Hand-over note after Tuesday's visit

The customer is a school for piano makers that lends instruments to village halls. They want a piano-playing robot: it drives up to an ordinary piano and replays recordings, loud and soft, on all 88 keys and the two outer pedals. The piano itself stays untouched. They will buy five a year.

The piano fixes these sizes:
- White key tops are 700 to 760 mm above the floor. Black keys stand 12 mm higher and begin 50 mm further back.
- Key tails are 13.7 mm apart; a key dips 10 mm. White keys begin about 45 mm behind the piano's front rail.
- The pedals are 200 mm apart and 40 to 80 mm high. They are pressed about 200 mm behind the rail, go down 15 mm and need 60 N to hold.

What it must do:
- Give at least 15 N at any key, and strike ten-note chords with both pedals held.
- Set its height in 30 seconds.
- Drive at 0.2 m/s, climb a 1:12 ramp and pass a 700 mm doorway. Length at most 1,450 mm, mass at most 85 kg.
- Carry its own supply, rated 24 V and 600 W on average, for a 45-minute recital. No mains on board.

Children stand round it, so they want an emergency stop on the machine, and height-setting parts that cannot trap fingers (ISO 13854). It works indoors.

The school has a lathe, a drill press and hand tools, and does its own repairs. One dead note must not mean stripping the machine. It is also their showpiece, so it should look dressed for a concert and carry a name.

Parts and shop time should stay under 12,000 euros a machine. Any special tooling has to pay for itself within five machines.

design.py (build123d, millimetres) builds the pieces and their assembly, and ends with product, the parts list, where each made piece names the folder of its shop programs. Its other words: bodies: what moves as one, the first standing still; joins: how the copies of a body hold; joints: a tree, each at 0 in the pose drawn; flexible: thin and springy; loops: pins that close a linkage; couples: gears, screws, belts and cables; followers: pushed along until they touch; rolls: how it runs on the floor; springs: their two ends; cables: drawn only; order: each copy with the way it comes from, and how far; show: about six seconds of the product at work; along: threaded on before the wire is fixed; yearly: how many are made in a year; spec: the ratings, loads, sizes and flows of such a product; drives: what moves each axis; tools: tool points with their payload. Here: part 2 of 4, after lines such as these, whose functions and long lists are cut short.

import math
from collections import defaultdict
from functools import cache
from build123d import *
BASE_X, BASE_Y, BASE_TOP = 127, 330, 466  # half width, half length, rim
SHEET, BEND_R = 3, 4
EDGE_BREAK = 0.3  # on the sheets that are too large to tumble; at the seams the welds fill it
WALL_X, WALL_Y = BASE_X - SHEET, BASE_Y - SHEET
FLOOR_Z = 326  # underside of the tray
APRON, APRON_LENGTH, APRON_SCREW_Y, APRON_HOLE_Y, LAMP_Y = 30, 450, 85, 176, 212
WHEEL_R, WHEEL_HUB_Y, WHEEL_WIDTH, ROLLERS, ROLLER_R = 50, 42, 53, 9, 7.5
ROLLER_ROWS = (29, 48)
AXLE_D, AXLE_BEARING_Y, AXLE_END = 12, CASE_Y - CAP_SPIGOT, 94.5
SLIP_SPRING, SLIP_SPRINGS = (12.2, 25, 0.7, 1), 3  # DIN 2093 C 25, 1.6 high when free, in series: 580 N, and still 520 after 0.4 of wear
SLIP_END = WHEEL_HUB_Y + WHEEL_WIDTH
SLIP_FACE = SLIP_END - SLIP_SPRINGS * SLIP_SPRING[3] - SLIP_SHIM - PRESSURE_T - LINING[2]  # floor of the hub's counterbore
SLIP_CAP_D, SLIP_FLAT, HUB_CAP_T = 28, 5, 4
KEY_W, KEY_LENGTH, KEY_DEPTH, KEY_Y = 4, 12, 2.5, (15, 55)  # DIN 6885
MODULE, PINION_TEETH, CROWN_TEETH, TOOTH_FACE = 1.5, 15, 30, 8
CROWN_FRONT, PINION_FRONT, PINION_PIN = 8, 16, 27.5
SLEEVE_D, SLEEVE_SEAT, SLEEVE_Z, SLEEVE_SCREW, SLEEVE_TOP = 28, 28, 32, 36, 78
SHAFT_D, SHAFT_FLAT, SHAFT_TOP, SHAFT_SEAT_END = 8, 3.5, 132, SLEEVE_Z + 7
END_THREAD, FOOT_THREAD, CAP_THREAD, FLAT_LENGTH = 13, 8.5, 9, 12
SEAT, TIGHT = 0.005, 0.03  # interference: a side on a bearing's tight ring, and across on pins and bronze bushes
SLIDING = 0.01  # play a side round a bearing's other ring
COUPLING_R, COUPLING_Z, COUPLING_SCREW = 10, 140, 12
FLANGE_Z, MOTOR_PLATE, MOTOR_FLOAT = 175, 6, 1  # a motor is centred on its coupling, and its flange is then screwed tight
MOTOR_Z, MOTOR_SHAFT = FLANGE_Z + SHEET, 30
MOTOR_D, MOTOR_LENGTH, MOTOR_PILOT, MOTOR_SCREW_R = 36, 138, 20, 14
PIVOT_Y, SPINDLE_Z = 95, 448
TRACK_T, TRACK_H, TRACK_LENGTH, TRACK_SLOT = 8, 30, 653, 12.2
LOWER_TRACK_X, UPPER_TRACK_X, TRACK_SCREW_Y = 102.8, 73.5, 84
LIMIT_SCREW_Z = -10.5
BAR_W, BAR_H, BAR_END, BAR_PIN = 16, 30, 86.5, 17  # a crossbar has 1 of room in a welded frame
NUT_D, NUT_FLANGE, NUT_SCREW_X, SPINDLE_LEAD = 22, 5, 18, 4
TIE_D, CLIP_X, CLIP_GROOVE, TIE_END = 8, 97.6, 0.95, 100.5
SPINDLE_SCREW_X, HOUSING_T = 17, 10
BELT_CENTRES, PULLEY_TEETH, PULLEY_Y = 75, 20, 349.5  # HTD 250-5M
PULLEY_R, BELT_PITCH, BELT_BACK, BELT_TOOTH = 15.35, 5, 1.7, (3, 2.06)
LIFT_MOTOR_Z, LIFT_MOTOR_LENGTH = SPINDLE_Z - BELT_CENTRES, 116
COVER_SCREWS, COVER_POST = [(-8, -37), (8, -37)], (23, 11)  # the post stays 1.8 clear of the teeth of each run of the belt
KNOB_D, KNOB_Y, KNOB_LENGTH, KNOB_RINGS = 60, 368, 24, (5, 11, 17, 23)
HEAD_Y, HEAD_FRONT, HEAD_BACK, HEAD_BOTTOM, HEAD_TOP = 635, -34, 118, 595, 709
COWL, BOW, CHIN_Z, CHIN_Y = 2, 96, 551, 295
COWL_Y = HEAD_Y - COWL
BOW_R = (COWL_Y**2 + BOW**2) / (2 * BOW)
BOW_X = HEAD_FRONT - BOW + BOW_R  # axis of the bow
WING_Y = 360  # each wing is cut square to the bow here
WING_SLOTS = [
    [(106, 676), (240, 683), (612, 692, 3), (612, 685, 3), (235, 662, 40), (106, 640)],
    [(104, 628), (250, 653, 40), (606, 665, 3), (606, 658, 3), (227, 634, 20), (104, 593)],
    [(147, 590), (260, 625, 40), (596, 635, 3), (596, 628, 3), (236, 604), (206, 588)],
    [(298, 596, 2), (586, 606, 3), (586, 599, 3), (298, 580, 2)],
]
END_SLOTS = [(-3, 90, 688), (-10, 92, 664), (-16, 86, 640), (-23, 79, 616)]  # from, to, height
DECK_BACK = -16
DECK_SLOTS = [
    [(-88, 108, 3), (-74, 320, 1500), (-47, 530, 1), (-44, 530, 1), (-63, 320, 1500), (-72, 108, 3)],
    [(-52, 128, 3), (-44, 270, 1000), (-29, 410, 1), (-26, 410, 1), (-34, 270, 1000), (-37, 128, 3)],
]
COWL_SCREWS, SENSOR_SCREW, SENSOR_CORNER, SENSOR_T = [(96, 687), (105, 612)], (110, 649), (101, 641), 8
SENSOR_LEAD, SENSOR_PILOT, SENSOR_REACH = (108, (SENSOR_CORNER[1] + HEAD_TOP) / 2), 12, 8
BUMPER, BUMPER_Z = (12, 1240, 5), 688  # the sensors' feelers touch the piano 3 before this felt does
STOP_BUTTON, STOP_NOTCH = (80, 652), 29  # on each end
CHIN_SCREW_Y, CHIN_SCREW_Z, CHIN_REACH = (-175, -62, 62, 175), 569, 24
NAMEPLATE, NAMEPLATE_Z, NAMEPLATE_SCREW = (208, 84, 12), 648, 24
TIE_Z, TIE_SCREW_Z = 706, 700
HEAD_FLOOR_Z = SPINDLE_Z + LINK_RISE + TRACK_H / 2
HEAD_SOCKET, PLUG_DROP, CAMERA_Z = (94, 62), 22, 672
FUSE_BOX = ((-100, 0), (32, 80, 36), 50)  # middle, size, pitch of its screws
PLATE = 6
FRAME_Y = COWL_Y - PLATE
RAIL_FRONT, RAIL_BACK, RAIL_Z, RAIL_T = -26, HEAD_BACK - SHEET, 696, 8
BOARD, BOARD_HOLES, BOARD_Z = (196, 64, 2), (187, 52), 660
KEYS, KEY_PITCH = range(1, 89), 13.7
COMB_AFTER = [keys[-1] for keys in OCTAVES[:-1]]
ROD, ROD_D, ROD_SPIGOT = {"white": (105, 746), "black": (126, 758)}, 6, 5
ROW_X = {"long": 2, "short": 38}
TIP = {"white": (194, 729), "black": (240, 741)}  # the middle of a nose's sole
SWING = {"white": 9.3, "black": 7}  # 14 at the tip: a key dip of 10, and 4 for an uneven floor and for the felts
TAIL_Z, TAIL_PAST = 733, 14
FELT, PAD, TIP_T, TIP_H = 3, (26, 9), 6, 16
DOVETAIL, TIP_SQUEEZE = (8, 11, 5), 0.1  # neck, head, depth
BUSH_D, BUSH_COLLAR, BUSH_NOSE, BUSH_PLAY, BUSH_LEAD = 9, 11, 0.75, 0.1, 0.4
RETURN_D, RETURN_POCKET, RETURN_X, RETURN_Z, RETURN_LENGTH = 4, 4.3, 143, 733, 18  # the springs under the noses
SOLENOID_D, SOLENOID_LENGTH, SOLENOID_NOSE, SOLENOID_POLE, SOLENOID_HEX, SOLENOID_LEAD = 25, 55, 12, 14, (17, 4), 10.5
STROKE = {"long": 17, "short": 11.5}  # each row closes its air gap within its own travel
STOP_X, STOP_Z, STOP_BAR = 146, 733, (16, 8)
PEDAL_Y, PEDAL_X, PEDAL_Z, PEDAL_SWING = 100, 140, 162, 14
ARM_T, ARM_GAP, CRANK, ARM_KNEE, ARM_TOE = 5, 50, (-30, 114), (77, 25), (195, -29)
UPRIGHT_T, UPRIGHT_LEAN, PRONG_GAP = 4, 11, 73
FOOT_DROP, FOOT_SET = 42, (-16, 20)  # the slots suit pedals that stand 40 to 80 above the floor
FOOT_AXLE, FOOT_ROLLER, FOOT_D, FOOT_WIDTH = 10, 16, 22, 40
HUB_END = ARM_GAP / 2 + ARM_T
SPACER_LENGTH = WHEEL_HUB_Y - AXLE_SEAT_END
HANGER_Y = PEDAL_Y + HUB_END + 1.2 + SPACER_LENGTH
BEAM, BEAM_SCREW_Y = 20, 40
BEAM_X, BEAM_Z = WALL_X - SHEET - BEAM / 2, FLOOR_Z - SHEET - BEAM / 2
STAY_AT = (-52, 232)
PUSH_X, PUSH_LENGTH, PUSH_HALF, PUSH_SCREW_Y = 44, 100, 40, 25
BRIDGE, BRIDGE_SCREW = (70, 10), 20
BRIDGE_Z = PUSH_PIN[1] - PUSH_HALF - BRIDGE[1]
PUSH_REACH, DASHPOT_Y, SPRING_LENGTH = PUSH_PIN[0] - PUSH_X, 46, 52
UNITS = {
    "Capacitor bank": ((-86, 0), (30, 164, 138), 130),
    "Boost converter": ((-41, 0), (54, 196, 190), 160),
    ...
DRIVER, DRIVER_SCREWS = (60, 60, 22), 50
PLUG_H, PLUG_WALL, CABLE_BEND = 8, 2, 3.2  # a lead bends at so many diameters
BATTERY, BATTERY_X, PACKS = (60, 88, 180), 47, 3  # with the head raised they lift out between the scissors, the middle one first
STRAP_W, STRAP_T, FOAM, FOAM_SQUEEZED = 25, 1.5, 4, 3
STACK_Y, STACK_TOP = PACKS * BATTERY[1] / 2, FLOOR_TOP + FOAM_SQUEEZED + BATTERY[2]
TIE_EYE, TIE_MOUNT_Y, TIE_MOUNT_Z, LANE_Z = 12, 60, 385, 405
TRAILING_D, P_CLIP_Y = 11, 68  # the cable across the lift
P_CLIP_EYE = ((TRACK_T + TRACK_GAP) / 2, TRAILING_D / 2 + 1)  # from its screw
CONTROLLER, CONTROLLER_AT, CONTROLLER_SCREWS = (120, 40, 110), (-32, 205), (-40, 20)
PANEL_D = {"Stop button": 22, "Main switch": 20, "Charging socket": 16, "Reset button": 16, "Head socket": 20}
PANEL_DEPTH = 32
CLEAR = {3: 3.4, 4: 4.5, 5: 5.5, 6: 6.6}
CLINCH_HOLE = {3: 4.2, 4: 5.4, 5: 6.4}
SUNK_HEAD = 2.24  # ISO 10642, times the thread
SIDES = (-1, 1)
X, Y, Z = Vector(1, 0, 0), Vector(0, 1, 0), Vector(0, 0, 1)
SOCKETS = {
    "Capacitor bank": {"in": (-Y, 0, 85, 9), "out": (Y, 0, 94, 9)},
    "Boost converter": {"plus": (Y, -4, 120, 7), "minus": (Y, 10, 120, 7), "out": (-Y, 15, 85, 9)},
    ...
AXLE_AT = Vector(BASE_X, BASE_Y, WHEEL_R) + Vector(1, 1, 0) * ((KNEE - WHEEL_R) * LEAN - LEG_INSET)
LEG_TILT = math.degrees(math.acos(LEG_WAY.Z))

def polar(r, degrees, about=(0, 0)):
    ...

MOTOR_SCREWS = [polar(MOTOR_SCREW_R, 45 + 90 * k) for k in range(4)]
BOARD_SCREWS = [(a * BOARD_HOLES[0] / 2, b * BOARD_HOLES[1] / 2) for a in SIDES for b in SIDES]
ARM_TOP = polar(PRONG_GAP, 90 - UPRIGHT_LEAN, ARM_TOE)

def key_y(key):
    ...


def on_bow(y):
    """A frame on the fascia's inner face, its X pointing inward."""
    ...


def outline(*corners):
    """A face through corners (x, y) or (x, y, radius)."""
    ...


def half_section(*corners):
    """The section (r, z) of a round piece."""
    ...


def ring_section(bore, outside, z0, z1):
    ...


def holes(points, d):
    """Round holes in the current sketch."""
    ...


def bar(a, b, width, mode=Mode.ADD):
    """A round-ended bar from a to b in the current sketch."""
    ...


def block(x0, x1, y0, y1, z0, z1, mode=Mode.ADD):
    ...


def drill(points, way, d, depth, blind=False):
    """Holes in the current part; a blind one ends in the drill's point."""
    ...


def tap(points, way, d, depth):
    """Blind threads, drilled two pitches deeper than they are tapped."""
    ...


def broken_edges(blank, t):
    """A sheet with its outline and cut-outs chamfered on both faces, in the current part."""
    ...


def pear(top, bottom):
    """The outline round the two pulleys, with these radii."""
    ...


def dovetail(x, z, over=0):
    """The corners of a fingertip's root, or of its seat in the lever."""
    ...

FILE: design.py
def lever(tail, colour):
    """A finger about its pivot, in the current part: the tail over its plunger, the nose over its key. A white one passes under the black rod, a black one over the white rod."""
    (x, z), swing = ROD[colour], math.radians(SWING[colour])
    row, pad, tip, sole = ROW_X[tail] - x, TAIL_Z - z, TIP[colour][0] - x, TIP[colour][1] - z
    stop = (STOP_X + STOP_BAR[0] / 2 - x) * math.sin(swing) + (STOP_Z + STOP_BAR[1] / 2 + FELT - z) * math.cos(swing)  # meets the stop felt at full swing
    end = [(row - TAIL_PAST, pad + 14, 3), (row - TAIL_PAST, pad, 1)]
    tails = {"long": [(row + 51, pad + 23, 110), (row + 6, pad + 15, 60), *end, (row + 20, pad, 30), (row + 51, pad + 8, 90)],
             "short": [(row + 8, pad + 15, 60), *end, (row + 20, pad, 20)]}
    seat = [(tip - PAD[0] / 2, sole, 1), *dovetail(tip, sole), (tip + PAD[0] / 2, sole, 1)]
    noses = {"white": [(-20, -7, 30), (0, -11, 12), (26, -7, 8), (34, stop, 2), (58, stop, 15), *seat, (tip + 13, sole + 10, 5), (60, 13, 30), (32, 13, 5), (26, 5, 4), (14, 5, 6),
                       (0, 11, 12), (-14, 8, 20)],
             "black": [(-42, -14, 20), (-28, -5, 6), (-12, -5, 4), (-4, -10, 8), (23, -10, 1), (25, stop, 1), (33, stop, 2), (40, -8, 10), (tip - 22, -8, 12), *seat, (tip + 11, -2, 11),
                       (0, 9, 40), (-30, 5, 40)]}
    with BuildSketch() as sketch:
        add(outline(*tails[tail], *noses[colour]))
        holes([(0, 0)], BUSH_D)
    extrude(sketch.sketch, PLATE)
    drill([(RETURN_X - x, RETURN_Z - z, PLATE / 2)], Y, RETURN_POCKET, RETURN_LENGTH, blind=True)


@cache
def make_long_white_lever():
    with BuildPart() as part:
        lever("long", "white")
    return part.part


@cache
def make_short_white_lever():
    with BuildPart() as part:
        lever("short", "white")
    return part.part


@cache
def make_long_black_lever():
    with BuildPart() as part:
        lever("long", "black")
    return part.part


@cache
def make_short_black_lever():
    with BuildPart() as part:
        lever("short", "black")
    return part.part


def bush_section(collar):
    bore, seat, end = (ROD_D + BUSH_PLAY) / 2, BUSH_D / 2 + 0.02, PLATE + BUSH_NOSE
    return half_section((bore, -collar), (BUSH_COLLAR / 2, -collar), (BUSH_COLLAR / 2, 0), (seat, 0), (seat, end - BUSH_LEAD), (seat - BUSH_LEAD, end),
                        (bore + BUSH_LEAD, end), (bore, end - BUSH_LEAD))


@cache
def make_lever_bush():  # its collar sets the key pitch
    with BuildPart() as part:
        revolve(bush_section(KEY_PITCH - PLATE - BUSH_NOSE - BUSH_PLAY), Axis.Z)
    return part.part


@cache
def make_short_bush():  # the first on its rod
    with BuildPart() as part:
        revolve(bush_section(BUSH_NOSE), Axis.Z)
    return part.part


@cache
def make_long_bush():  # reaches past a finger of the other rod
    with BuildPart() as part:
        revolve(bush_section(2 * KEY_PITCH - PLATE - BUSH_NOSE - BUSH_PLAY), Axis.Z)
    return part.part


@cache
def make_pitch_sleeve():  # on the black rods, where two white keys are neighbours
    half, bore = (KEY_PITCH - BUSH_PLAY) / 2, (ROD_D + BUSH_PLAY) / 2
    with BuildPart() as part:
        revolve(half_section((bore, -half), (BUSH_COLLAR / 2, -half), (BUSH_COLLAR / 2, half), (bore + BUSH_LEAD, half), (bore, half - BUSH_LEAD)), Axis.Z)
    return part.part


@cache
def make_felt_pad():
    with BuildPart() as part:
        with BuildSketch():
            Rectangle(*PAD)
        extrude(amount=FELT)
    return part.part


@cache
def make_tip_felt():
    with BuildPart() as part:
        with BuildSketch():
            Rectangle(*PAD)
            with Locations((0, -TIP_T / 2)):  # open to one side for the fingertip's neck
                Rectangle(DOVETAIL[0] + TIP_SQUEEZE, PAD[1], align=(Align.CENTER, Align.MIN), mode=Mode.SUBTRACT)
        extrude(amount=FELT)
    return part.part


@cache
def make_fingertip():
    """A soft ring. Its neck passes through the felt, and its root is squeezed into a dovetail of the lever."""
    root = dovetail(0, FELT, TIP_SQUEEZE)
    with BuildPart() as part:
        with BuildSketch():
            with BuildLine():
                ThreePointArc((5, 0), (0, -TIP_H), (-5, 0))
                Polyline((-5, 0), (root[0][0], 0), *root, (root[-1][0], 0), (5, 0))
            make_face()
            holes([(0, -7.5)], 8)
        extrude(amount=TIP_T)
    return part.part


@cache
def make_rest_felt():
    """The plunger tips of one row fall back on it."""
    with BuildPart() as part:
        with BuildSketch():
            Rectangle(16, 88 * KEY_PITCH)
            with Locations((5, 0)), GridLocations(1, 2 * KEY_PITCH, 1, 44):
                SlotCenterToCenter(10, 5, mode=Mode.SUBTRACT)
        extrude(amount=FELT)
    return part.part


@cache
def make_bumper_felt():
    with BuildPart() as part:
        with BuildSketch():
            Rectangle(*BUMPER[:2])
        extrude(amount=BUMPER[2])
    return part.part


@cache
def make_stop_rail():
    with BuildPart() as part:
        Box(STOP_BAR[0], 2 * FRAME_Y, STOP_BAR[1])
        for s in SIDES:
            tap([(0, s * FRAME_Y, 0)], Y * -s, 4, 12)
        drill([(RETURN_X - STOP_X, key_y(key), RETURN_Z + RETURN_LENGTH - STOP_Z) for key in KEYS], -Z, RETURN_POCKET, RETURN_LENGTH, blind=True)
    return part.part


@cache
def make_stop_felt():
    with BuildPart() as part:
        with BuildSketch():
            Rectangle(STOP_BAR[0], 88 * KEY_PITCH)
            holes([(RETURN_X - STOP_X, key_y(key)) for key in KEYS], RETURN_D + 1)
        extrude(amount=FELT)
    return part.part


def wing_plane(s):
    return Plane(on_bow(s * WING_Y) * Plane.YZ.location)


def wing_cut(s, corners):
    """A cut through corners (y, z) of the fascia, as it lies in its wing's plane."""
    return outline(*[(s * BOW_R * math.sin(math.asin(y / BOW_R) - math.asin(WING_Y / BOW_R)), *rest) for y, *rest in corners])


def slot_chamfers(s, corners):
    """A waisted plug that takes both edges off a wing's slot; its slopes run a little past the metal."""
    plane, past = wing_plane(s), 0.1
    wide, narrow = (plane.offset(-10) * wing_cut(s, corners).outer_wire().offset_2d(by, Kind.INTERSECTION) for by in (EDGE_BREAK + past, -past))
    layer = lambda depth: Face.revolve(Edge.make_line(*[(BOW_X - BOW_R + depth, 0, z) for z in (CHIN_Z, HEAD_TOP)]), 30, Axis((BOW_X, 0, 0), Z * -s))
    sections = [rim.project_to_shape(layer(depth), plane.z_dir)[0]
                for rim, depth in ((wide, -past), (narrow, EDGE_BREAK + past), (narrow, COWL - EDGE_BREAK - past), (wide, COWL + past))]
    return Solid.make_loft([wide, *sections, Pos(plane.z_dir * 50) * wide], ruled=True)


@cache
def fascia_blank():
    sweep_angle = math.degrees(math.asin(COWL_Y / BOW_R))
    nose = BOW_X - BOW_R
    with BuildPart() as part:
        wall = Plane.XZ * outline((nose, CHIN_Z), (nose + COWL, CHIN_Z), (nose + COWL, HEAD_TOP), (nose, HEAD_TOP))
        axis = Axis((BOW_X, 0, 0), Z)
        revolve(wall.rotate(axis, -sweep_angle), axis, 2 * sweep_angle)
        past = COWL_Y + 20
        rake = [(CHIN_Y, CHIN_Z), (past, CHIN_Z + (HEAD_BOTTOM - CHIN_Z) * (past - CHIN_Y) / (COWL_Y - CHIN_Y)), (past, CHIN_Z - 5), (CHIN_Y, CHIN_Z - 5)]
        for s in SIDES:
            with BuildSketch(wing_plane(s)):
                for corners in (*WING_SLOTS, rake):
                    add(wing_cut(s, corners))
            extrude(amount=40, both=True, mode=Mode.SUBTRACT)
        for y in CHIN_SCREW_Y:
            drill([(on_bow(y) * Pos(1, 0, CHIN_SCREW_Z)).position], -on_bow(y).x_axis.direction, CLEAR[5], COWL + 2)
        drill([(nose - 1, 0, z) for z in (NAMEPLATE_Z - NAMEPLATE_SCREW, NAMEPLATE_Z + NAMEPLATE_SCREW, TIE_SCREW_Z)], X, CLEAR[4], COWL + 2)
    return part.part


@cache
def make_fascia():
    blank, plugs = fascia_blank(), [slot_chamfers(s, corners) for s in SIDES for corners in WING_SLOTS]
    with BuildPart() as part:
        add(blank)
        chamfer([rim for skin in part.faces().sort_by(SortBy.AREA)[-2:] for rim in skin.outer_wire().edges()], EDGE_BREAK)
        add(plugs, mode=Mode.SUBTRACT)
    return part.part


@cache
def deck_blank():
    r = BOW_R - COWL
    front = BOW_X - math.sqrt(r**2 - COWL_Y**2)
    with BuildPart() as part:
        with BuildSketch():
            with BuildLine():
                ThreePointArc((front, COWL_Y), (BOW_X - r, 0), (front, -COWL_Y))
                Polyline((front, -COWL_Y), (DECK_BACK, -COWL_Y), (DECK_BACK, COWL_Y), (front, COWL_Y))
            make_face()
            for s in SIDES:
                for corners in DECK_SLOTS:
                    add(outline(*[(x, s * y, radius) for x, y, radius in corners]), mode=Mode.SUBTRACT)
        extrude(amount=COWL)
    return part.part


@cache
def make_deck():
    blank = deck_blank()
    with BuildPart() as part:
        broken_edges(blank, COWL)
    return part.part


def end_plate_sketch(slots):
    """The cowl slides off past the docking sensor, which stands in the notched corner."""
    x, z = (at - 0.5 for at in SENSOR_CORNER)
    with BuildSketch() as sketch:
        add(outline((HEAD_FRONT, HEAD_BOTTOM), (HEAD_BACK, HEAD_BOTTOM, 2), (HEAD_BACK, z, 2), (x, z, 3), (x, HEAD_TOP, 2), (HEAD_FRONT, HEAD_TOP)))
        for x0, x1, height in slots:
            with Locations(((x0 + x1) / 2, height)):
                SlotOverall(x1 - x0, 7, mode=Mode.SUBTRACT)
        holes(COWL_SCREWS, CLEAR[4])
    return sketch.sketch


@cache
def make_end_plate():  # notched for the stop button as well
    x, z = STOP_BUTTON
    with BuildPart() as part:
        extrude(end_plate_sketch([(x0, x - 20 if abs(height - z) < STOP_NOTCH else x1, height) for x0, x1, height in END_SLOTS]), COWL)
        with BuildSketch():
            bar(STOP_BUTTON, (HEAD_BACK, z), STOP_NOTCH)
        extrude(amount=COWL, mode=Mode.SUBTRACT)
    return part.part


@cache
def make_chin_bracket():
    low, under, end = CHIN_SCREW_Z - 10, HEAD_FLOOR_Z - SHEET, CHIN_REACH + 9
    with BuildPart() as part:
        with BuildSketch(Plane.XZ):
            add(outline((0, low), (SHEET, low), (SHEET, under, BEND_R), (end, under), (end, HEAD_FLOOR_Z), (0, HEAD_FLOOR_Z, BEND_R + SHEET)))
        extrude(amount=10, both=True)
        drill([(0, 0, CHIN_SCREW_Z)], X, CLINCH_HOLE[5], SHEET)
        drill([(CHIN_REACH, 0, under)], Z, CLINCH_HOLE[4], SHEET)
    return part.part


@cache
def make_nameplate():
    with BuildPart() as part:
        with BuildSketch():
            RectangleRounded(*NAMEPLATE[:2], 3)
        extrude(amount=NAMEPLATE[2])
        tap([(0, s * NAMEPLATE_SCREW, 0) for s in SIDES], Z, 4, 7.5)
    return part.part


@cache
def make_bow_tie():
    def pleats(x, half, puff):
        """Across a wing: two folds with a crease between them."""
        return Plane.YZ.offset(x) * outline((-half, 0), (half, 0), (half, 2), (0.55 * half, puff, half / 4), (0, 0.45 * puff, half / 8),
                                            (-0.55 * half, puff, half / 4), (-half, 2))

    wing = [(6, 9, 9), (30, 20, 17), (56, 29, 18), (70, 26, 7)]  # along, half height, thickness
    with BuildPart() as part:
        for s in SIDES:
            loft([pleats(s * x, half, puff) for x, half, puff in wing])
        with BuildPart() as knot:
            with BuildSketch():
                RectangleRounded(22, 28, 6)
            extrude(amount=17)
            fillet(knot.edges().group_by(Axis.Z)[-1], 5)
        drill([(0, TIE_SCREW_Z - TIE_Z, 0)], Z, 5, 8)  # for a heat-set insert
    return part.part


@cache
def make_driver_board():
    with BuildPart() as part:
        with BuildSketch():
            Rectangle(*BOARD[:2])
            holes(BOARD_SCREWS, 3.2)
        extrude(amount=BOARD[2])
    return part.part


# Pedal unit


@cache
def make_pedal_hanger():
    x, top = BEAM_X + BEAM / 2, BEAM_Z + BEAM / 2
    with BuildPart() as part:
        with BuildSketch():
            add(outline((-x, top, 2), (-x, 292, 20), (-60, 216, 20), (40, 212, 30), (140, 122, 26), (184, 166, 26), (88, 250, 20), (x, 296, 20), (x, top, 2)))
            add(outline((-88, 294, 6), (-38, 240, 6), (52, 240, 6), (78, 294, 6)), mode=Mode.SUBTRACT)
            holes([(-BEAM_X, BEAM_Z), (BEAM_X, BEAM_Z), (PEDAL_X, PEDAL_Z), STAY_AT], CLEAR[6])
            holes([(PUSH_X + s * BRIDGE_SCREW, BRIDGE_Z + BRIDGE[1] / 2) for s in SIDES], CLEAR[5])
        extrude(amount=PLATE)
    return part.part


@cache
def make_pedal_beam():
    with BuildPart() as part:
        Box(BEAM, 2 * HANGER_Y, BEAM)
        for s in SIDES:
            tap([(0, s * HANGER_Y, 0)], Y * -s, 6, END_THREAD)
            tap([(0, s * BEAM_SCREW_Y, BEAM / 2)], -Z, 5, 12)
            tap([(BEAM / 2, s * APRON_SCREW_Y, 0)], -X, 5, 12)
    return part.part


@cache
def make_pedal_stay():
    with BuildPart() as part:
        Cylinder(8, 2 * HANGER_Y)
        for s in SIDES:
            tap([(0, 0, s * HANGER_Y)], Z * -s, 6, END_THREAD)
    return part.part


BRIDGE_HOLES = [(0, s * y) for s in SIDES for y in (DASHPOT_Y, PEDAL_Y - PUSH_SCREW_Y, PEDAL_Y + PUSH_SCREW_Y)]


@cache
def make_solenoid_bridge():
    with BuildPart() as part:
        with BuildSketch():
            Rectangle(BRIDGE[0], 2 * HANGER_Y)
            holes(BRIDGE_HOLES, CLEAR[5])
        extrude(amount=BRIDGE[1])
        for s in SIDES:
            tap([(a * BRIDGE_SCREW, s * HANGER_Y, BRIDGE[1] / 2) for a in SIDES], Y * -s, 5, 12)
    return part.part


@cache
def make_pedal_shaft():
    r, shoulder = 5.97, 2 * PEDAL_Y - HANGER_Y + SPACER_LENGTH
    half = [(8, shoulder), (r, shoulder), (r, HANGER_Y - 0.5), (r - 0.5, HANGER_Y), (0, HANGER_Y)]
    with BuildPart() as part:
        revolve(half_section(*[(a, -z) for a, z in reversed(half)], *half), Axis.Z)
        for s in SIDES:
            tap([(0, 0, s * HANGER_Y)], Z * -s, 6, END_THREAD)
    return part.part


@cache
def make_pedal_arm():
    with BuildPart() as part:
        with BuildSketch():
            Circle(18)
            bar(CRANK, (0, 0), 22)
            bar((0, 0), ARM_KNEE, 22)
            bar(ARM_KNEE, ARM_TOE, 18)
            bar(ARM_KNEE, ARM_TOP, 13)
            bar(*[polar(r, 90 + PEDAL_SWING / 2, CRANK) for r in (-5, 1)], 8.3, Mode.SUBTRACT)
            holes([(0, 0)], 20)
            holes([ARM_TOE, ARM_TOP], CLEAR[5])
        extrude(amount=ARM_T)
    return part.part


@cache
def make_pedal_hub():
    half = [(12.5, ARM_GAP / 2), (10.02, ARM_GAP / 2), (10.02, HUB_END - 0.5), (9.52, HUB_END), (7, HUB_END)]
    with BuildPart() as part:
        revolve(half_section(*[(r, -z) for r, z in reversed(half)], *half), Axis.Z)
    return part.part


@cache
def make_pedal_upright():
    """Its slots set the foot to the height of the piano's pedal."""
    with BuildPart() as part:
        with BuildSketch():
            bar((-FOOT_DROP, 0), (PRONG_GAP + FOOT_SET[1], 0), 17)
            for x in (0, PRONG_GAP):
                bar(*[(x + by, 0) for by in FOOT_SET], CLEAR[5], Mode.SUBTRACT)
            holes([(-FOOT_DROP, 0)], CLEAR[5])
        extrude(amount=UPRIGHT_T)
    return part.part


def rung(d):
    """A round bar between the uprights, in the current part."""
    half = ARM_GAP / 2 - UPRIGHT_T
    Cylinder(d / 2, 2 * half)
    for s in SIDES:
        tap([(0, 0, s * half)], Z * -s, 5, END_THREAD)


@cache
def make_pedal_rung():
    with BuildPart() as part:
        rung(12)
    return part.part


@cache
def make_foot_axle():
    with BuildPart() as part:
        rung(FOOT_AXLE)
    return part.part


@cache
def make_foot_roller():  # rolls along the pedal as the arm swings
    r, half, bore = FOOT_ROLLER / 2 + 0.25, FOOT_WIDTH / 2 + 0.6, FOOT_AXLE / 2 + 0.1
    with BuildPart() as part:
        revolve(half_section((bore, -half), (r, -half), (r, half - 0.6), (r - 0.6, half), (bore + BUSH_LEAD, half), (bore, half - BUSH_LEAD)), Axis.Z)
    return part.part


@cache
def make_pedal_foot():  # a tyre, stretched over its roller
    with BuildPart() as part:
        revolve(ring_section(FOOT_ROLLER, FOOT_D, -FOOT_WIDTH / 2, FOOT_WIDTH / 2), Axis.Z)
    return part.part


# Bought units


def d_shaft(z0, z1, flat_from):
    """A motor shaft of 8 with its flat toward -X, in the current part."""
    revolve(ring_section(0, SHAFT_D, z0, z1), Axis.Z)
    block(-SHAFT_D, -SHAFT_FLAT, -4, 4, flat_from, z1, Mode.SUBTRACT)


def motor_case(length):
    """From the face back, in the current part: gearhead, motor, and the cover of the encoder and any brake."""
    r, pilot = MOTOR_D / 2, MOTOR_PILOT / 2
    revolve(half_section((4.05, 2), (pilot, 2), (pilot, 0), (r, 0), (r, -44), (r - 1, -44), (r - 1, -46), (r - 0.2, -46), (r - 0.2, -103),
                         (r - 2, -103), (r - 2, -length), (0, -length), (0, -16), (6.1, -16), (6.1, -11.9), (4.05, -11.9)), Axis.Z)
    drill([(x, y, 0) for x, y in MOTOR_SCREWS], -Z, 3, 8)


@cache
def make_gearmotor():
    with BuildPart() as part:
        motor_case(MOTOR_LENGTH)
        block(9, 13, -7, 7, -MOTOR_LENGTH - 12, -MOTOR_LENGTH)  # the latch that frees the brake, so that the robot can be pushed
    return part.part


@cache
def make_lift_motor():  # no brake: the spindle locks itself, and the knob turns it with the power off
    with BuildPart() as part:
        motor_case(LIFT_MOTOR_LENGTH)
    return part.part

@cache
def make_gearmotor_shaft():
    with BuildPart() as part:
        d_shaft(-12, MOTOR_SHAFT, 5)
        revolve(ring_section(0, 12, -15.9, -12), Axis.Z)
    return part.part


def sector(r0, r1, a0, a1):
    return Face(Wire([Edge.make_line(polar(r0, a0), polar(r1, a0)), Edge.make_three_point_arc(*[polar(r1, a) for a in (a0, (a0 + a1) / 2, a1)]),
                      Edge.make_line(polar(r1, a1), polar(r0, a1)), Edge.make_three_point_arc(*[polar(r0, a) for a in (a1, (a0 + a1) / 2, a0)])]))


@cache
def make_coupling_hub():
    with BuildPart() as part:
        revolve(ring_section(SHAFT_D, 2 * COUPLING_R, 6, 18), Axis.Z)
        for a in (45, 225):
            extrude(Pos(0, 0, -5) * sector(5, COUPLING_R, a - 15, a + 15), 11)
        drill([(-COUPLING_R, 0, COUPLING_SCREW)], X, 4, 10)
    return part.part


@cache
def make_coupling_spider():
    with BuildPart() as part:
        with BuildSketch():
            Circle(COUPLING_R)
            for a in range(45, 360, 90):
                add(sector(5, COUPLING_R + 1, a - 15, a + 15), mode=Mode.SUBTRACT)
        extrude(amount=6, both=True)
    return part.part


def bevel_teeth(teeth, mate, phase):
    """Straight bevel teeth round Z in the current part, their cones' apex at the origin. Gives the root's (r, z) at toe and heel, and a point on the back cone."""
    cone, pressure, r = math.atan2(teeth, mate), math.radians(20), MODULE * teeth / 2
    length, virtual = r / math.sin(cone), r / math.cos(cone)
    toe, root, base = 1 - TOOTH_FACE / length, -1.25 * MODULE, virtual * math.cos(pressure)
    involute = lambda a: math.tan(a) - a
    heel = Plane((r, 0, length * math.cos(cone)), (math.cos(cone), 0, -math.sin(cone)), (math.sin(cone), 0, math.cos(cone)))

    def flank(height, side):
        half = (math.pi * MODULE / 4 - 0.04) / virtual + involute(pressure) - involute(math.acos(min(1, base / (virtual + height))))
        return heel.from_local_coords(((virtual + height) * math.cos(half) - virtual, side * (virtual + height) * math.sin(half)))

    def section(f):
        left, right = ([flank(h, s) * f for h in (root - 0.3, max(base - virtual, root), 0.3, MODULE)] for s in SIDES)
        return Wire([Edge.make_line(*left[:2]), Edge.make_three_point_arc(*left[1:]), Edge.make_line(left[3], right[3]),
                     Edge.make_three_point_arc(*right[:0:-1]), Edge.make_line(right[1], right[0]), Edge.make_line(right[0], left[0])])

    tooth = Solid.make_loft([section(toe + 0.004), section(0.996)], ruled=True)
    add([tooth.rotate(Axis.Z, phase + 360 * k / teeth) for k in range(teeth)])
    a, b = heel.from_local_coords((root, 0)), heel.from_local_coords((root - 1, 0))
    return (a.X * toe, a.Z * toe), (a.X, a.Z), (b.X, b.Z)


def keyway(z0, z1):
    """DIN 6885 keyway in a bore of 12, toward +X."""
    block(0, AXLE_D / 2 + 1.8, -KEY_W / 2, KEY_W / 2, z0, z1, Mode.SUBTRACT)


@cache
def make_bevel_wheel():
    with BuildPart() as part:
        toe, heel, back = bevel_teeth(CROWN_TEETH, PINION_TEETH, 180 / CROWN_TEETH)
        revolve(half_section((AXLE_D / 2, CROWN_FRONT), (toe[0] - 1, CROWN_FRONT), toe, heel, back, (12, back[1] + 1), (12, AXLE_BEARING_Y - 1),
                             (8, AXLE_BEARING_Y - 1), (8, AXLE_BEARING_Y), (AXLE_D / 2, AXLE_BEARING_Y)), Axis.Z)
        keyway(0, AXLE_BEARING_Y)
    return part.part


@cache
def make_bevel_pinion():
    with BuildPart() as part:
        toe, heel, back = bevel_teeth(PINION_TEETH, CROWN_TEETH, 90)
        revolve(half_section((SHAFT_D / 2, toe[1]), toe, heel, back, (back[0], SLEEVE_Z - 1), (6, SLEEVE_Z - 1), (6, SLEEVE_Z), (SHAFT_D / 2, SLEEVE_Z)), Axis.Z)
        drill([(-10, 0, PINION_PIN)], X, 3, 20)
    return part.part


def roller_pins(z):
    return ring_section(2 * (WHEEL_R - ROLLER_R) - 3, 2 * (WHEEL_R - ROLLER_R) + 3, z - 1.5, z + 1.5)


@cache
def wheel_body():
    """Hub and roller plates, with the heads of the three screws that hold them together."""
    with BuildPart() as part:
        revolve(half_section((AXLE_D / 2 + SLIDING, 0), (12.5, 0), (12.5, 20), (24, 20), (24, WHEEL_WIDTH), (AXLE_D / 2 + SLIDING, WHEEL_WIDTH)), Axis.Z)
        for row, z in enumerate(ROLLER_ROWS):
            with BuildSketch(Plane.XY.offset(z)):
                Circle(WHEEL_R - 3)
                Circle(20, mode=Mode.SUBTRACT)
                with PolarLocations(WHEEL_R - ROLLER_R, ROLLERS, row * 180 / ROLLERS):
                    Rectangle(2 * ROLLER_R + 2, 22, mode=Mode.SUBTRACT)
            extrude(amount=5, both=True)
            revolve(roller_pins(z), Axis.Z, mode=Mode.SUBTRACT)
        with Locations((0, 0, WHEEL_WIDTH)), PolarLocations(18.5, 3):
            add(Solid.revolve(half_section((0, 0), (2.8, 0), (2.8, 1.8, 1.4), (1, 1.8), (1, 0.6), (0, 0.6)), 360, Axis.Z))
    return part.part


@cache
def make_slip_wheel():
    """The wheel of a pair that runs nearer the robot's middle. It drives by friction, and slips on its axle in a turn."""
    plain = wheel_body()
    with BuildPart() as part:
        add(plain)
        drill([(0, 0, WHEEL_WIDTH)], -Z, SLIP_CAP_D + 1, SLIP_END - SLIP_FACE)
    return part.part


@cache
def make_omni_wheel():
    plain = wheel_body()
    with BuildPart() as part:
        add(plain)
        keyway(0, WHEEL_WIDTH)
    return part.part


@cache
def make_disc_spring():
    bore, outside, t, high = SLIP_SPRING
    with BuildPart() as part:
        revolve(half_section((outside / 2, 0), (outside / 2, t), (bore / 2 + 1, high), (bore / 2, high), (bore / 2, high - t), (outside / 2 - 1, 0)), Axis.Z)
    return part.part


@cache
def make_omni_rollers():
    """One row of nine rollers on their pins."""
    middle, end = WHEEL_R - ROLLER_R, WHEEL_R - 1.3
    with BuildPart() as part:
        revolve(roller_pins(0), Axis.Z)
        barrel = Face(Wire([*Wire.make_polygon([(end, 10.5), (middle, 10.5), (middle, -10.5), (end, -10.5)], close=False).edges(),
                            Edge.make_three_point_arc((end, -10.5), (WHEEL_R, 0), (end, 10.5))]))
        with PolarLocations(0, ROLLERS):
            add(Solid.revolve(barrel, 360, Axis((middle, 0, 0), Y)))
    return part.part


@cache
def make_lift_spindle():
    end = KNOB_Y + 13
    with BuildPart() as part:
        revolve(half_section((0, -end), (3.5, -end), (4, 0.5 - end), (4, -BASE_Y), (6, -BASE_Y), (6, 2 - WALL_Y), (8, 4 - WALL_Y), (8, WALL_Y - 4),
                             (6, WALL_Y - 2), (6, BASE_Y), (4, BASE_Y), (4, BASE_Y + 8.5), (3.5, BASE_Y + 9), (0, BASE_Y + 9)), Axis.Z)
        block(-SHAFT_D, -SHAFT_FLAT, -4, 4, -end, -PULLEY_Y, Mode.SUBTRACT)
    return part.part


@cache
def make_lift_nut():
    with BuildPart() as part:
        with BuildSketch():
            RectangleRounded(48, 28, 6)
            holes([(s * NUT_SCREW_X, 0) for s in SIDES], CLEAR[5])
            holes([(0, 0)], 16.2)
        extrude(amount=NUT_FLANGE)
        revolve(ring_section(16.2, NUT_D, -BAR_W, 14), Axis.Z)
    return part.part


@cache
def make_pulley():
    with BuildPart() as part:
        with BuildSketch():
            Circle(PULLEY_R)
            with PolarLocations(PULLEY_R - 0.5, PULLEY_TEETH):
                Circle(1.6, mode=Mode.SUBTRACT)
            holes([(0, 0)], SHAFT_D)
        extrude(amount=5.5, both=True)
        for d, z0, z1 in ((36, -6.5, -5.5), (36, 5.5, 6.5), (20, 6.5, 13.5)):
            revolve(ring_section(SHAFT_D, d, z0, z1), Axis.Z)
        drill([(-10, 0, 10)], X, 4, 8)
    return part.part


@cache
def make_belt():
    with BuildPart() as part:
        with BuildSketch():
            add(pear(PULLEY_R + BELT_BACK, PULLEY_R + BELT_BACK))
            add(pear(PULLEY_R, PULLEY_R), mode=Mode.SUBTRACT)
            with Locations((0, -BELT_CENTRES / 2)), GridLocations(2 * (PULLEY_R - BELT_TOOTH[1]) + BELT_TOOTH[0], BELT_PITCH, 2, 11):
                Circle(BELT_TOOTH[0] / 2)  # teeth on the free runs only
        extrude(amount=4.5, both=True)
    return part.part


@cache
def make_limit_sensor():  # sees the crossbar's pin
    with BuildPart() as part:
        block(-6, 6, -15, 12, 0, 8)
        drill([(0, LIMIT_SCREW_Z, 0)], Z, CLEAR[3], 8)
    return part.part


@cache
def make_key_solenoid():  # unplugged and with its tip off, it is turned out from below by its hexagon
    r, nose, (flats, high) = SOLENOID_D / 2, SOLENOID_NOSE / 2, SOLENOID_HEX
    back = high - SOLENOID_LENGTH
    with BuildPart() as part:
        revolve(half_section((5.6, back), (r, back), (r, 0), (nose, 0), (nose, RAIL_T), (2.1, RAIL_T), (2.1, -SOLENOID_POLE), (5.6, -SOLENOID_POLE)), Axis.Z)
        with BuildSketch(Plane.XY.offset(back)):
            RegularPolygon(flats / 2, 6, major_radius=False, rotation=30)
            Circle(5.6, mode=Mode.SUBTRACT)
        extrude(amount=-high)
        block(-SOLENOID_LEAD - 1.2, 1.2 - SOLENOID_LEAD, -2.5, 2.5, back, back + 3, Mode.SUBTRACT)  # the socket for its lead
    return part.part


@cache
def make_key_plunger(tail):
    """Stop disc with its felt washer, iron slug, threaded push rod, and a nylon tip in two parts: the sleeve sets the stroke, the head regulates the finger's height."""
    washer, slug = -SOLENOID_LENGTH - STROKE[tail], -SOLENOID_POLE - STROKE[tail] - 1
    rest, top = RAIL_T + FELT, TAIL_Z - FELT - RAIL_Z
    with BuildPart() as part:
        revolve(half_section((0, washer - 3.5), (6.5, washer - 3.5), (6.5, washer - 2), (7, washer - 2), (7, washer), (5.5, washer), (5.5, slug), (2, slug), (2, rest),
                             (5, rest), (5, top - 4), (4.6, top - 4), (4.6, top - 0.8), (2, top), (0, top)), Axis.Z)
    return part.part


@cache
def make_return_spring():
    with BuildPart() as part:
        revolve(ring_section(RETURN_D - 0.8, RETURN_D, 0, RETURN_LENGTH), Axis.Z)
    return part.part


@cache
def make_pivot_rod():
    with BuildPart() as part:
        Cylinder(ROD_D / 2 - 0.01, 12 * KEY_PITCH - BUSH_PLAY)
        chamfer(part.edges().filter_by(GeomType.CIRCLE), 0.3)
    return part.part


@cache
def make_end_rod():  # its shoulder on the end bracket keeps the whole row of rods in place
    r, spigot, length = ROD_D / 2 - 0.01, ROD_SPIGOT / 2 - 0.02, FRAME_Y - key_y(COMB_AFTER[0] + 0.5) - BUSH_PLAY / 2
    with BuildPart() as part:
        revolve(half_section((0, -length), (r - 0.3, -length), (r, 0.3 - length), (r, 0), (spigot, 0), (spigot, PLATE - 0.6), (spigot - 0.6, PLATE), (0, PLATE)), Axis.Z)
    return part.part


@cache
def make_rod_collar():
    with BuildPart() as part:
        revolve(ring_section(ROD_D, 12, -4, 4), Axis.Z)
        drill([(6, 0, 0)], -X, 4, 6)
    return part.part


def round_x(*corners, mode=Mode.ADD):
    """The section (x, r) turned about X, in the current part."""
    revolve(outline(*corners), Axis.X, mode=mode)


@cache
def make_pedal_solenoid():
    half = PUSH_LENGTH / 2
    with BuildPart() as part:
        Box(PUSH_LENGTH, 2 * PUSH_HALF, 2 * PUSH_HALF)
        fillet(part.edges().filter_by(Axis.X), 4)
        round_x((-half, 0), (-half, 15.1), (10 - half, 15.1), (10 - half, 16.6), (6, 16.6), (6, 8.1), (half, 8.1), (half, 0), mode=Mode.SUBTRACT)
        drill([(0, s * PUSH_SCREW_Y, -PUSH_HALF) for s in SIDES], Z, 5, 10)
    return part.part


@cache
def make_pedal_plunger():  # spring cap, slug and push rod
    cap, slug, end = -PUSH_LENGTH / 2 - SPRING_LENGTH, 10 - PUSH_LENGTH / 2, PUSH_REACH + 9
    with BuildPart() as part:
        round_x((cap - 3, 0), (cap - 3, 21), (cap, 21), (cap, 15), (slug, 15), (slug, 16.5), (slug + 16, 16.5), (slug + 16, 8), (end, 8), (end, 0))
        drill([(PUSH_REACH, -8, 0)], Y, TIE_D + 0.02, 16)
        drill([(end, 0, 0)], -X, 4, end - PUSH_REACH)
    return part.part


@cache
def make_pedal_spring():  # wire 1.6, 108 free: 8 N at rest, 12 N at full stroke
    with BuildPart() as part:
        revolve(ring_section(36.8, 40, 0, SPRING_LENGTH), Axis.Z)
    return part.part


@cache
def make_dashpot():
    with BuildPart() as part:
        round_x((-30, 0), (-30, 11), (40, 11), (40, 0))
        block(-12, 12, -6, 6, -PUSH_HALF, -9)
        round_x((-24, 0), (-24, 8.1), (24, 8.1), (24, 2.6), (40, 2.6), (40, 0), mode=Mode.SUBTRACT)
        drill([(0, 0, -PUSH_HALF)], Z, 5, 10)
    return part.part


@cache
def make_dashpot_rod():
    with BuildPart() as part:
        round_x((-20, 0), (-20, 8), (-10, 8), (-10, 2.5), (PUSH_REACH - 5, 2.5), (PUSH_REACH - 5, 0))
        block(PUSH_REACH - 8, PUSH_REACH + 9, -4, 4, -8, 8)
        drill([(PUSH_REACH, -4, 0)], Y, TIE_D + 0.02, 8)
        drill([(PUSH_REACH + 9, 0, 0)], -X, 4, 9)
    return part.part


def case(size, screw_pitch):
    """A unit's case on z = 0 with two M4 threads below, in the current part."""
    w, l, h = size
    extrude(outline((-w / 2, -l / 2, 2), (w / 2, -l / 2, 2), (w / 2, l / 2, 2), (-w / 2, l / 2, 2)), h)
    drill([(0, s * screw_pitch / 2, 0) for s in SIDES], Z, 4, 8)


def on_face(unit, name):
    """The place of one of a unit's sockets, its Z pointing out."""
    (way, across, on, _), (w, l, h) = SOCKETS[unit][name], UNITS[unit][1] if unit in UNITS else DRIVER
    at = (across, on, h) if way == Z else (way.X * w / 2 + abs(way.Y) * across, way.Y * l / 2 + abs(way.X) * across, on)
    return Plane(at, x_dir=X if way == Z else Z, z_dir=way).location


def plugs(unit):
    """A unit's sockets with their plugs in them, in the current part. One corner is cut off as the key."""
    for name, (*_, d) in SOCKETS[unit].items():
        r = d / 2 + PLUG_WALL
        extrude(on_face(unit, name) * outline((-r, -r), (r, -r), (r, r - PLUG_WALL), (r - PLUG_WALL, r), (-r, r)), PLUG_H)


@cache
def make_capacitor_bank():
    _, size, pitch = UNITS["Capacitor bank"]
    with BuildPart() as part:
        case(size, pitch)
        plugs("Capacitor bank")
        with Locations((0, 0, size[2])), GridLocations(1, 10, 1, 14):
            Box(22, 5, 4, mode=Mode.SUBTRACT)
    return part.part


@cache
def make_boost_converter():
    _, size, pitch = UNITS["Boost converter"]
    with BuildPart() as part:
        case(size, pitch)
        plugs("Boost converter")
        with Locations(*[(s * size[0] / 2, 0, z) for s in SIDES for z in (145, 160, 175)]):
            Box(2, size[1], 2, mode=Mode.SUBTRACT)
    return part.part


@cache
def make_small_unit(name):
    with BuildPart() as part:
        case(*UNITS[name][1:])
        plugs(name)
    return part.part


@cache
def make_fuse_box():
    with BuildPart() as part:
        case(*FUSE_BOX[1:])
    return part.part


@cache
def make_motor_driver():
    with BuildPart() as part:
        case(DRIVER, DRIVER_SCREWS)
        plugs("Motor driver")
        with Locations((0, 0, DRIVER[2])), GridLocations(1, 6, 1, 5):
            Box(DRIVER[0], 3, 14, mode=Mode.SUBTRACT)
    return part.part


@cache
def make_battery():
    with BuildPart() as part:
        Box(*BATTERY, align=(Align.CENTER, Align.CENTER, Align.MIN))
        fillet(part.edges().filter_by(Axis.Z), 3)
    return part.part


@cache
def make_battery_strap():  # round the packs and through the floor, with its buckle on top
    with BuildPart() as part:
        with BuildSketch(Plane.YZ), Locations((0, (STACK_TOP - FLOOR_Z) / 2)):
            RectangleRounded(2 * (STACK_Y + STRAP_T), STACK_TOP - FLOOR_Z + 2 * STRAP_T, STRAP_T)
            Rectangle(2 * STACK_Y, STACK_TOP - FLOOR_Z, mode=Mode.SUBTRACT)
        extrude(amount=STRAP_W / 2, both=True)
        block(-15, 15, -18, 18, STACK_TOP - FLOOR_Z, STACK_TOP - FLOOR_Z + 9)
    return part.part


@cache
def make_controller():
    with BuildPart() as part:
        Box(*CONTROLLER, align=(Align.CENTER, Align.CENTER, Align.MAX))
        fillet(part.edges().filter_by(Axis.Z), 3)
        drill([(x - CONTROLLER_AT[0], 0, 0) for x in CONTROLLER_SCREWS], -Z, 4, 8)
        drill([(-30, CONTROLLER[1] / 2, -70)], -Y, 14, 8)  # MIDI socket
        drill([(x, CONTROLLER[1] / 2, -70) for x in (0, 20)], -Y, 9, 8)  # audio sockets
    return part.part


@cache
def make_panel_part(name):
    """A button or socket that is put in from outside"""
    r = PANEL_D[name] / 2
    front = {"Stop button": [(r + 3, 8), (8, 8), (8, 16), (20, 16), (20, 24, 5), (0, 27)],
             "Head socket": [(r + 2, 3), (r - 1, 3), (r - 1, 11), (0, 11)],
             "Reset button": [(r + 2, 3), (r - 2, 3), (r - 2, 5, 1), (0, 5)],
             "Charging socket": [(r + 3, 3), (r, 3), (r, 9), (r - 2, 9), (r - 2, 1), (0, 1)]}[name]
    with BuildPart() as part:
        revolve(half_section((0, -PANEL_DEPTH), (r, -PANEL_DEPTH), (r, 0), (front[0][0], 0), *front), Axis.Z)
    return part.part


@cache
def make_main_switch():  # put in from inside
    r = PANEL_D["Main switch"] / 2
    with BuildPart() as part:
        revolve(half_section((0, -PANEL_DEPTH), (22, -PANEL_DEPTH), (22, -SHEET), (r, -SHEET), (r, 7), (7, 7), (6, 22), (0, 22)), Axis.Z)
    return part.part


@cache
def make_head_plug():  # its ring screws onto the head socket
    with BuildPart() as part:
        revolve(half_section((9, 3), (11, 3), (11, PLUG_DROP + 9, 3), (0, PLUG_DROP + 9), (0, 12), (9, 12)), Axis.Z)
        with BuildSketch(Plane.YZ), Locations((0, PLUG_DROP)):
            Circle(TRAILING_D / 2 + 2)
        extrude(amount=PLUG_DROP)
    return part.part


@cache
def make_p_clip():
    with BuildPart() as part:
        with BuildSketch(Plane.XZ), Locations(P_CLIP_EYE):
            Circle(P_CLIP_EYE[1])
            Circle(TRAILING_D / 2, mode=Mode.SUBTRACT)
        extrude(amount=6, both=True)
        block(-TRACK_T / 2, P_CLIP_EYE[0] - 2, -6, 6, 0, 1)
        drill([(0, 0, 0)], Z, CLEAR[4], 1)
    return part.part


@cache
def make_panel_nut(name):
    d = PANEL_D[name]
    with BuildPart() as part:
        with BuildSketch():
            RegularPolygon(d / 2 + 3, 6, major_radius=False)
            holes([(0, 0)], d)
        extrude(amount=5)
    return part.part


@cache
def make_pilot_lamp():
    with BuildPart() as part:
        revolve(half_section((0, -16), (4, -16), (4, 0), (5, 0), (5, 4, 3), (0, 5)), Axis.Z)
    return part.part


@cache
def make_light_bar():
    with BuildPart() as part:
        extrude(Plane.XZ * outline((-11, 0), (11, 0), (11, 9, 6), (-11, 9, 6)), 90, both=True)
    return part.part


@cache
def make_docking_sensor():
    """About its socket, which pilots it in the bracket; it is turned over for the other end. The lead's plug comes out through that hole to meet it."""
    x0, x1, half = SENSOR_CORNER[0] - SENSOR_LEAD[0], HEAD_BACK + 2 - SENSOR_LEAD[0], HEAD_TOP - SENSOR_LEAD[1]
    with BuildPart() as part:
        with BuildSketch():
            add(outline((x0, -half, 3), (x1, -half, 3), (x1, half, 3), (x0, half, 3)))
            holes([(SENSOR_SCREW[0] - SENSOR_LEAD[0], s * (SENSOR_SCREW[1] - SENSOR_LEAD[1])) for s in SIDES], CLEAR[4])
        extrude(amount=SENSOR_T)
        revolve(ring_section(0, SENSOR_PILOT - 0.2, -PLATE, 0), Axis.Z)
        with BuildSketch(Plane.YZ.offset(x1)), Locations((0, SENSOR_T / 2)):  # the rubber feeler of its switch
            Circle(3)
        extrude(amount=SENSOR_REACH - 2)
    return part.part


@cache
def make_camera():
    with BuildPart() as part:
        block(-18, 18, -12, 12, -14, 0)
        revolve(ring_section(0, 10, 0, SHEET), Axis.Z)
        drill([(s * 14, 0, 0) for s in SIDES], -Z, 3, 7)
    return part.part


@cache
def make_grommet():
    with BuildPart() as part:
        revolve(half_section((11, -2), (14.5, -2), (14.5, 0), (13, 0), (13, SHEET), (14.5, SHEET), (14.5, SHEET + 2), (11, SHEET + 2)), Axis.Z)
    return part.part


@cache
def make_tie_mount():  # with its cable tie
    with BuildPart() as part:
        block(-12, 12, -12, 12, 0, 3.5)
        with BuildSketch(Plane.YZ), Locations((0, TIE_EYE)):
            Circle(9.5)
            Circle(8.3, mode=Mode.SUBTRACT)
        extrude(amount=2, both=True)
    return part.part


# Standard parts


def hex_socket(flats, top, depth):
    extrude(Pos(0, 0, top) * outline(*[polar(flats / math.sqrt(3), a) for a in range(0, 360, 60)]), -depth, mode=Mode.SUBTRACT)


@cache
def make_screw(kind, d, length):
    r = d / 2
    if kind == "Button":
        head, top, flats = {3: (2.85, 1.65, 2), 4: (3.8, 2.2, 2.5), 5: (4.75, 2.75, 3), 6: (5.25, 3.3, 4)}[d]
        corners, depth = [(r, 0), (head, 0), (head, 0.15 * top), (0.9 * head, 0.4 * top), (0.46 * head, top)], 0.6 * top
    elif kind == "Countersunk":
        corners, top, (flats, depth) = [(r, r - SUNK_HEAD * r), (SUNK_HEAD * r, 0)], 0, {3: (2, 1.3), 4: (2.5, 1.7)}[d]
    else:
        corners, top, flats, depth = [(r, 0)], 0, 2, 1.9
    with BuildPart() as part:
        revolve(half_section((0, -length), (0.78 * r, -length), (r, 0.12 * d - length), *corners, (0, top)), Axis.Z)
        hex_socket(flats, top, depth)
    return part.part


@cache
def make_clinch_nut(d):
    shank, body = CLINCH_HOLE[d] / 2, {4: 3.95, 5: 4.35}[d]
    with BuildPart() as part:
        revolve(half_section((d / 2, -0.9), (shank, -0.9), (shank, 0), (body, 0), (body, 2), (d / 2, 2)), Axis.Z)
    return part.part


@cache
def make_ring(bore, outside, z0, z1):
    """Bearing rings, plain bushes, shims, standoffs and inserts."""
    with BuildPart() as part:
        revolve(ring_section(bore, outside, z0, z1), Axis.Z)
    return part.part


@cache
def make_flanged_bush():
    with BuildPart() as part:
        revolve(half_section((6, -11), (7 + TIGHT / 2, -11), (7 + TIGHT / 2, 0), (10, 0), (10, 1), (6, 1)), Axis.Z)
    return part.part


@cache
def make_dowel(d, length):
    with BuildPart() as part:
        revolve(ring_section(0, d, 0, length), Axis.Z)
        chamfer(part.edges().filter_by(GeomType.CIRCLE), 0.3)
    return part.part


@cache
def make_clip(groove, outside, t):
    with BuildPart() as part:
        with BuildSketch():
            Circle(outside / 2)
            holes([(0, 0)], groove)
            with Locations((outside / 2, 0)):
                Rectangle(outside, 0.86 * groove, mode=Mode.SUBTRACT)
        extrude(amount=t)
    return part.part


@cache
def make_parallel_key():
    with BuildPart() as part:
        with BuildSketch():
            SlotOverall(KEY_LENGTH, KEY_W, rotation=90)
        extrude(amount=KEY_W)
    return part.part


# Where each copy goes, what holds it, and the order of assembly

AT, BODIES = defaultdict(list), defaultdict(list, base=[])
JOINS, JOINTS, LOOPS, COUPLES, FOLLOWERS, DRIVES, SPRINGS, WHEELS, CABLES = [], [], [], [], [], [], [], [], []


def facing(point, way, across=None):
    """A place whose Z points that way."""
    return Plane(origin=point, x_dir=across, z_dir=way).location


def upright(y, t, x=0, z=0):
    """The place of a flat piece that stands across the keyboard, its middle at y."""
    return facing((x, y + t / 2, z), -Y, X)


def spot(frame, *point):
    return (frame * Pos(*point)).position


def place(piece, at, body="base"):
    AT[piece].append(at)
    BODIES[body].append(f"{piece}-{len(AT[piece])}")
    return BODIES[body][-1]


def join(how, to, *copies):
    JOINS.extend([copy, to, how] for copy in copies)


def put(copies, way=None, travel=30, **more):
    step = {"put": [copies] if isinstance(copies, str) else list(copies), **more}
    return step if way is None else {**step, "from": way, "travel": travel}


def group(name, steps, way=None, travel=30, **more):
    return [*[s for s in steps if "group" in s], {"group": name, "steps": [s for s in steps if "group" not in s]}, put("@" + name, way, travel, **more)]


def fasten(piece, points, way, body="base", travel=25):
    """A step that drives one screw at each point, its head toward way. Screws in metal take medium threadlocker."""
    return put([place(piece, facing(p, way), body) for p in points], way, travel)


def press_in(piece, into, points, way, body="base"):
    step = fasten(piece, points, way, body, 8)
    join("press", into, *step["put"])
    return step


def bearing(size, at, turning, housing=None, shaft=None):
    """Its rings are pressed into the housing or onto the shaft that is named."""
    rings = [place(f"Bearing {size} outer", at), place(f"Bearing {size} inner", at, turning)]
    for seat, ring in zip((housing, shaft), rings):
        if seat:
            join("press", seat, ring)
    return rings


def joint(name, kind, on, moves, at, axis, **more):
    JOINTS.append({"name": name, "type": kind, "on": on, "moves": moves, "at": at, "axis": axis, **more})


def foot_frame(sx, sy):
    return facing((sx * AXLE_AT.X, sy * AXLE_AT.Y, AXLE_AT.Z), Z, (sx, sy, 0))


def leg_frame(sx, sy):
    return foot_frame(sx, sy) * Rot(0, -LEG_TILT, 0)


CORNERS = {f"{side} {end}": (sx, sy) for sx, side in zip(SIDES, ("show", "piano")) for sy, end in zip(SIDES, ("treble", "bass"))}


def shell():
    """The TIG-welded base. Tabs and ears place the saddles and motor plates."""
    sides = {s: place("Side panel", facing((s * BASE_X, 0, 0), Z, Y * s)) for s in SIDES}
    ends = {s: place(name, facing((0, s * BASE_Y, 0), Z, X * -s)) for s, name in zip(SIDES, ("Treble panel", "Bass panel"))}
    steps = [put(sides[-1]), put(ends[-1], -Y), put(ends[1], Y), put(sides[1], X, 60)]
    for sx, sy in CORNERS.values():
        leg = Plane(leg_frame(sx, sy))
        saddle, plate = place("Foot saddle", foot_frame(sx, sy)), place("Motor plate", leg.location * Pos(0, 0, FLANGE_Z - MOTOR_PLATE))
        ledge = place("Track ledge", upright(sy * (WALL_Y - PLATE / 2), PLATE, sx * (LOWER_TRACK_X + TRACK_T / 2), SPINDLE_Z - TRACK_H / 2))
        join("weld", ends[sy], sides[sx], saddle, plate, ledge)
        join("weld", sides[sx], saddle, plate)
        steps += [put(plate, -leg.x_dir, 60), put(saddle, -Z), put(ledge, Y * -sy)]
    for s in SIDES:
        nuts = [(a * SPINDLE_SCREW_X, 0) for a in SIDES] + (COVER_SCREWS if s < 0 else [])
        steps.append(press_in("Clinch nut M4", ends[s], [(x, s * WALL_Y, SPINDLE_Z + z) for x, z in nuts], Y * -s))
    return steps
